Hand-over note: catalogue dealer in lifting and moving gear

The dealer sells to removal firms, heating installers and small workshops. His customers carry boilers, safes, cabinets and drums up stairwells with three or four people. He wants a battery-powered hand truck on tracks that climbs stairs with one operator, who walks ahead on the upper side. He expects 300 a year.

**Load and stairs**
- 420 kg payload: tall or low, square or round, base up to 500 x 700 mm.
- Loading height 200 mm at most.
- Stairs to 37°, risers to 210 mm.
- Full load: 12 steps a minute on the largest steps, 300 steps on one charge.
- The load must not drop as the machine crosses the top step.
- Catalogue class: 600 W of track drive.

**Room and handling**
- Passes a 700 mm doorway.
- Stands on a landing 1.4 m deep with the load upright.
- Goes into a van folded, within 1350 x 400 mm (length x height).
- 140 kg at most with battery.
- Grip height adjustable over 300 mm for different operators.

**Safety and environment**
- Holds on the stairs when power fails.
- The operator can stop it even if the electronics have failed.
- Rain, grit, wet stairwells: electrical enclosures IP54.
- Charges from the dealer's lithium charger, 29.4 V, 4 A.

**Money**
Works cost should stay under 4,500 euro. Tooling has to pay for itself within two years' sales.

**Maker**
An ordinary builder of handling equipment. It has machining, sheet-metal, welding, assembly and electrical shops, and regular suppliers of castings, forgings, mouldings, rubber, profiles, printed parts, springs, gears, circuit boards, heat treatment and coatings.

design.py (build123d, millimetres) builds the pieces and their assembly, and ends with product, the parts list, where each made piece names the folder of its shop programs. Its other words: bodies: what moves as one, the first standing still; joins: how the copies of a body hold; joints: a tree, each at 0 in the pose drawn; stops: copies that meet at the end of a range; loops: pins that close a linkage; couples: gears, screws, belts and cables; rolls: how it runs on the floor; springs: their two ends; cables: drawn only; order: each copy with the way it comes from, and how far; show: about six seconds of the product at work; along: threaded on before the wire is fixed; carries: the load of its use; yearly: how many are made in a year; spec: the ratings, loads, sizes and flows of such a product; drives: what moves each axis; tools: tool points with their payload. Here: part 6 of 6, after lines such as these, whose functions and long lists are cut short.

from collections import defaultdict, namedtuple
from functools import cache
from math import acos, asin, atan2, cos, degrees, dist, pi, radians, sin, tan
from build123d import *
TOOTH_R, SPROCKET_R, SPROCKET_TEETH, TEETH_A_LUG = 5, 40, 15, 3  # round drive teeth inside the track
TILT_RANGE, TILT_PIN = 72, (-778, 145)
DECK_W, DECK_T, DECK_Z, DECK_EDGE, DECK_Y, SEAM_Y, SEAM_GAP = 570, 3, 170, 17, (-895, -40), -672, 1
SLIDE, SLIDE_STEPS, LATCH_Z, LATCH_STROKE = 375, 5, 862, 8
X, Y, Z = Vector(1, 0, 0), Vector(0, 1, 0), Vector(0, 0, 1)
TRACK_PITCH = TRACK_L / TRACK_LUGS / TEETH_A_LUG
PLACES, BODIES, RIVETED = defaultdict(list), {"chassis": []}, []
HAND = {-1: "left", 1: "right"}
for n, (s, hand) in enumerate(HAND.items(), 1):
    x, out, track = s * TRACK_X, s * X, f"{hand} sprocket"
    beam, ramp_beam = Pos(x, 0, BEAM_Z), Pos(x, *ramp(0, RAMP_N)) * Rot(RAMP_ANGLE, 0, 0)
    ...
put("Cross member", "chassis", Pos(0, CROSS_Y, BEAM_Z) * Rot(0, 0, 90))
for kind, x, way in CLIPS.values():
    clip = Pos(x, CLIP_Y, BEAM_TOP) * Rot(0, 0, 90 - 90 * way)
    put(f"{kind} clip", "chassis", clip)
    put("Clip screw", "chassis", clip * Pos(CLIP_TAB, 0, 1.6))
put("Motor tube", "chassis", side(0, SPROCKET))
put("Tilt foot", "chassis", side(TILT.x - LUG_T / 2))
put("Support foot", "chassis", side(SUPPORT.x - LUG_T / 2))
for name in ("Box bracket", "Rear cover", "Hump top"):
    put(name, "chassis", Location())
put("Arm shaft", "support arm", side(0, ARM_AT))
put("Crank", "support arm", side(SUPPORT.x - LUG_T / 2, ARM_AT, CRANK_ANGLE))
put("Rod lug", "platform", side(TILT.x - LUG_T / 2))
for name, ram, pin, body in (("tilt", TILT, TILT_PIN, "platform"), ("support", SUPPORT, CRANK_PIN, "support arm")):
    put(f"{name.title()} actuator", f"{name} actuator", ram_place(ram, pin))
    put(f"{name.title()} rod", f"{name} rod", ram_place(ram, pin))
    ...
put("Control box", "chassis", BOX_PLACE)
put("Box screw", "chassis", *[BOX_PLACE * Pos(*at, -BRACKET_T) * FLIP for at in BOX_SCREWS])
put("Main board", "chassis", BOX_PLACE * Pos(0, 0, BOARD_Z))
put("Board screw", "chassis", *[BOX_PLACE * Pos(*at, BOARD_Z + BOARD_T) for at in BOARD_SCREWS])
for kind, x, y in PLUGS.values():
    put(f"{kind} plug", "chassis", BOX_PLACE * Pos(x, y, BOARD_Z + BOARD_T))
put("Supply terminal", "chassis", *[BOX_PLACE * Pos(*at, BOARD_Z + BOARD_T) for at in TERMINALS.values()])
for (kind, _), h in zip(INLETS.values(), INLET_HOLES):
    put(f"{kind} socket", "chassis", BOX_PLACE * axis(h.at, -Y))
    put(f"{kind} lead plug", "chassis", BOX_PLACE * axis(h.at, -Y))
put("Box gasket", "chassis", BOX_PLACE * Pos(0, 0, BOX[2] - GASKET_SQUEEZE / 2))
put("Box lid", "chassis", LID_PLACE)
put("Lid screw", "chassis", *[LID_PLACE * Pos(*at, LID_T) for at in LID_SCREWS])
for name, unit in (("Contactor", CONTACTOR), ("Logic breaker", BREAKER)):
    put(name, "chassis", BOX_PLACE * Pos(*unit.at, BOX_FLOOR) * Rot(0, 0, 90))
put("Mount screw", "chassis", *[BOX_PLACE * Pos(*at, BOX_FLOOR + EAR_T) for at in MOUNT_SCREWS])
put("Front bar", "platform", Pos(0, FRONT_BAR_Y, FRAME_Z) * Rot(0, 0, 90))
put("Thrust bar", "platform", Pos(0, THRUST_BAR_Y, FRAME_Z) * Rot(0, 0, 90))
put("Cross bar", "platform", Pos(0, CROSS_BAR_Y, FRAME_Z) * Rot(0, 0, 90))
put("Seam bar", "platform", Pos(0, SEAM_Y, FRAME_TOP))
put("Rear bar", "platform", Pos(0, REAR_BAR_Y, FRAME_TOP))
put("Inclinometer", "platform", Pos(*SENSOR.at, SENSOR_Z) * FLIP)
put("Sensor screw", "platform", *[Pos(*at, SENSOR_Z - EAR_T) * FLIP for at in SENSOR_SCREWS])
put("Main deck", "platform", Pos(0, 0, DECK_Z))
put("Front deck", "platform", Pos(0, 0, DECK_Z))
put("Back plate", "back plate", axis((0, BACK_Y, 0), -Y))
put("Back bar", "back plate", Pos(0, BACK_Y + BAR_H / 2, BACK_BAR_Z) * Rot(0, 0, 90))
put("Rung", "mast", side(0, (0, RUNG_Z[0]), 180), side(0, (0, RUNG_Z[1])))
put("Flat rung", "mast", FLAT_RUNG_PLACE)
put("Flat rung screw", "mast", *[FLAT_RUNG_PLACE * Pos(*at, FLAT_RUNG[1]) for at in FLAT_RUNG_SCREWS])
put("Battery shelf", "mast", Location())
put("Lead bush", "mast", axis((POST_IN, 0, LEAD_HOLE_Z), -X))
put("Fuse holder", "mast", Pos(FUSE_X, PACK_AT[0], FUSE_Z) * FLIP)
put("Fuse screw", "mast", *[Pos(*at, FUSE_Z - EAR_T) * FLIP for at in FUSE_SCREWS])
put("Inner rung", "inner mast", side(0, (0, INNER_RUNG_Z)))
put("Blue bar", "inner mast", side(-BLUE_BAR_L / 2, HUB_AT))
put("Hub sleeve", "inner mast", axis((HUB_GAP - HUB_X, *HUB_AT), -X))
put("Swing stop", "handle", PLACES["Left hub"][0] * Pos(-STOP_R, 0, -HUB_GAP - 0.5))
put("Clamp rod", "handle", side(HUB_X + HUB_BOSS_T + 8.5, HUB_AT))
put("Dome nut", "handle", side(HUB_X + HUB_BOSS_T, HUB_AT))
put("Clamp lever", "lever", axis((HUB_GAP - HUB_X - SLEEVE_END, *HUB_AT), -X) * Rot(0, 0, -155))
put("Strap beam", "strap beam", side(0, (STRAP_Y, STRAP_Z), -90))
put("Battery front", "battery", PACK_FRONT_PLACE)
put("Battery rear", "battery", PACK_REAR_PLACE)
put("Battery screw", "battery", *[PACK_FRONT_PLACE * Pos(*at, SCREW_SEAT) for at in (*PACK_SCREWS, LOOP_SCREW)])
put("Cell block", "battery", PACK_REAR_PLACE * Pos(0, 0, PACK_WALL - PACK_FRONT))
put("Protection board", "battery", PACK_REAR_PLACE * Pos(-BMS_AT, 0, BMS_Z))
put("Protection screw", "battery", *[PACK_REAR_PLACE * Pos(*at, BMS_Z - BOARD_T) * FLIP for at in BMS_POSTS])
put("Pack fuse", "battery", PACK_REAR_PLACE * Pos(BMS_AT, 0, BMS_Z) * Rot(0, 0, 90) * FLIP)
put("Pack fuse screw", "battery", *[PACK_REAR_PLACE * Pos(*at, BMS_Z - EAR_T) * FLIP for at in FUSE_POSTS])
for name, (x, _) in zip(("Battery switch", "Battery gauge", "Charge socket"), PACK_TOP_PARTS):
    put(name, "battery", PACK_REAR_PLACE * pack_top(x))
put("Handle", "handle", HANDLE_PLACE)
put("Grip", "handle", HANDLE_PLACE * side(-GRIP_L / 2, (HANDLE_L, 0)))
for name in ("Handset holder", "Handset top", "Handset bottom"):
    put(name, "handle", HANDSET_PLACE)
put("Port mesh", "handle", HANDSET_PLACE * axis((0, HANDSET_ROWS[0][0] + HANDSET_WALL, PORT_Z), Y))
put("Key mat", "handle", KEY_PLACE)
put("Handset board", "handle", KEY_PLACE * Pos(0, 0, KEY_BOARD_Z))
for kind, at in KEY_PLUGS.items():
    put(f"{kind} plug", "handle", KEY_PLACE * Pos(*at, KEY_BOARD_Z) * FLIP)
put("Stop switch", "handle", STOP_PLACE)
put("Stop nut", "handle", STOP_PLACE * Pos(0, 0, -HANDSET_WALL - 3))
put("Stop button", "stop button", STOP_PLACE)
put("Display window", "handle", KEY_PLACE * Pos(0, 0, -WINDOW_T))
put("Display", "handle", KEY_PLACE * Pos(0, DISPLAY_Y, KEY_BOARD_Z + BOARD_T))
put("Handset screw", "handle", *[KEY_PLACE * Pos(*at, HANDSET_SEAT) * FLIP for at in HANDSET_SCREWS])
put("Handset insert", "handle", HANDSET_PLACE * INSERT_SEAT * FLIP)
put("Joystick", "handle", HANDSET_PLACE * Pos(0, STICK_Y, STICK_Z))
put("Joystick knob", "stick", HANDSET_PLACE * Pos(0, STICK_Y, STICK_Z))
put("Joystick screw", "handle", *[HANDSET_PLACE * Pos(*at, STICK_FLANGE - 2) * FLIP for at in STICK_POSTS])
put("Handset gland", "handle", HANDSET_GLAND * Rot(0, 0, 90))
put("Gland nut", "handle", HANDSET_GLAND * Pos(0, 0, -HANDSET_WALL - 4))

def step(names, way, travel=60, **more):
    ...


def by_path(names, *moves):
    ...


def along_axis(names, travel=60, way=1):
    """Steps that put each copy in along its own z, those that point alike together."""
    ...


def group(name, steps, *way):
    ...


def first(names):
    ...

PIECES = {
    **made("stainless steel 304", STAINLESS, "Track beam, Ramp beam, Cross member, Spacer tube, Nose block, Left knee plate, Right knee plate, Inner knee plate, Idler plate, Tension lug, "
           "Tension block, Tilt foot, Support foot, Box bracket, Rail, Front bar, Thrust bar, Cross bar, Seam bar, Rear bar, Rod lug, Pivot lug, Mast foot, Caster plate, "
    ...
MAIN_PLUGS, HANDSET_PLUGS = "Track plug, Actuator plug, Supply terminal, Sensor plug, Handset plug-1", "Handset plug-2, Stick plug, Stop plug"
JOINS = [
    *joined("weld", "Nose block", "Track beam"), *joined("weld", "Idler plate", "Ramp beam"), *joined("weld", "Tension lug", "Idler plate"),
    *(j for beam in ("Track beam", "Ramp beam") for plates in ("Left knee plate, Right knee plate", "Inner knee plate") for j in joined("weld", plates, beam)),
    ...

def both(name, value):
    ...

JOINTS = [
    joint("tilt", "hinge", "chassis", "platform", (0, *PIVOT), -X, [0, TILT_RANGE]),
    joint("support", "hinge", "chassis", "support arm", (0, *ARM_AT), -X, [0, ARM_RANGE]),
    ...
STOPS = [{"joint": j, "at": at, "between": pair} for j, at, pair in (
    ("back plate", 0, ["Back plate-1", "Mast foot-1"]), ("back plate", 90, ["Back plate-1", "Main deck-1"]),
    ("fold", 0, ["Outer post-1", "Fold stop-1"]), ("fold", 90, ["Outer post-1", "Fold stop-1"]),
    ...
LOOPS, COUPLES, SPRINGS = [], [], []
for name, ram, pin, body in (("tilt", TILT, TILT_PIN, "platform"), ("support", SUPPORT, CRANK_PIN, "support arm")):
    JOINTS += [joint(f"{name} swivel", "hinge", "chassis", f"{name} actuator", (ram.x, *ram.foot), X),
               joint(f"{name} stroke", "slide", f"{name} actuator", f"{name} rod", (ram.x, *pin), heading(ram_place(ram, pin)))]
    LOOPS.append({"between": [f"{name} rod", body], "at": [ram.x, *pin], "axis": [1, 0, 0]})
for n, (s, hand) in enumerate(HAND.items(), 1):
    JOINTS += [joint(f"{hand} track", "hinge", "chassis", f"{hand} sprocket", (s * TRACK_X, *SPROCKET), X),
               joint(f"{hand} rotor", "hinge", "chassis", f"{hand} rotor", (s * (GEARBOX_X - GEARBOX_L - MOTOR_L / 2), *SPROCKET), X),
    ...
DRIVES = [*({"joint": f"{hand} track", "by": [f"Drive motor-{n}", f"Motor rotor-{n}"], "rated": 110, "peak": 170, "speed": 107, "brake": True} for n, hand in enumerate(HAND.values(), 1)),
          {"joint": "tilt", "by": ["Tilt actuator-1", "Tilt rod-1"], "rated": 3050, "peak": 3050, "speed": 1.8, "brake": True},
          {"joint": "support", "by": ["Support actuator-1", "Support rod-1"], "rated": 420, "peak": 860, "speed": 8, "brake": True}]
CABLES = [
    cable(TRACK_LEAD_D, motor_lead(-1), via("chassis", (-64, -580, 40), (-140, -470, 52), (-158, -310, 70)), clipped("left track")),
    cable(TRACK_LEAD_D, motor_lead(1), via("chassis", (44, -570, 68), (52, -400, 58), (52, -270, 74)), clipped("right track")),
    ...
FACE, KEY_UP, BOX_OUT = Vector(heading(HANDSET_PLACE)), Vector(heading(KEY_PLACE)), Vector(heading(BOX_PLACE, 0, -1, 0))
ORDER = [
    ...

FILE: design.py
    *group("handset", [
        first("Handset top"), step("Port mesh", -FACE, 30), step("Display window", KEY_UP, 10), step("Stop switch, Stop button", KEY_UP, 40), *along_axis("Stop nut", 25, -1), step("Key mat", -KEY_UP, 20),
        *group("key board", [first("Handset board"), step("Display", KEY_UP, 10), step(HANDSET_PLUGS, -KEY_UP, 10)], -KEY_UP, 20),
        step("Joystick, Joystick knob", -FACE, 90), *along_axis("Joystick screw", 15),
        *group("handset bottom", [first("Handset bottom"), *along_axis("Handset insert", 10), *along_axis("Handset gland", 15), *along_axis("Gland nut", 8, -1)], -KEY_UP, 50),
        *along_axis("Handset screw")], FACE, 80),
    by_path("Signal lead plug, Supply lead plug", 35 * BOX_OUT, 180 * Z, 330 * Y),
]


def driven(turns):
    """The machine runs mast first, by so many turns of both sprockets."""
    return {"roll": round(turns * SPROCKET_TEETH * TRACK_PITCH), **{f"{hand} track": -360 * turns for hand in HAND.values()}}


product = {
    "name": "Tracked stair-climbing carrier, 420 kg",
    "yearly": 300,
    "pieces": PIECES,
    "bodies": BODIES,
    "joins": JOINS,
    "joints": JOINTS,
    "stops": STOPS,
    "loops": LOOPS,
    "couples": COUPLES,
    "springs": SPRINGS,
    "drives": DRIVES,
    "cables": CABLES,
    "order": ORDER,
    "tools": [{"on": "Main deck-1", "at": [0, sum(DECK_Y) / 2, DECK_Z], "payload_kg": 420}],
    "rolls": {"along": [0, 1, 0], "wheels": [[f"{hand} caster wheel", f"Caster wheel-{n}"] for n, hand in enumerate(HAND.values(), 1)]},
    "carries": [{"on": ["Main deck-1"], "newtons": 4120}],
    "show": [{"move": both("latch pin", LATCH_STROKE), "seconds": 0.3},
             {"move": {"mast slide": 225}, "seconds": 1},
             {"move": {**both("latch pin", 0), "stick.tilt": 12}, "seconds": 0.3},
             {"move": {**driven(2), "tilt": TILT_RANGE}, "seconds": 2.5},
             {"move": {**driven(3), "support": 30}, "seconds": 1.2},
             {"move": {**driven(4), "support": 0, "tilt": 0, "stick.tilt": 0}, "seconds": 1.7}],
    "spec": {"size": [614, None, None], "grams": 107000 + 3100, "volts": 25.9, "watts": 600, "ip": 54},  # the mass of machine and battery
}
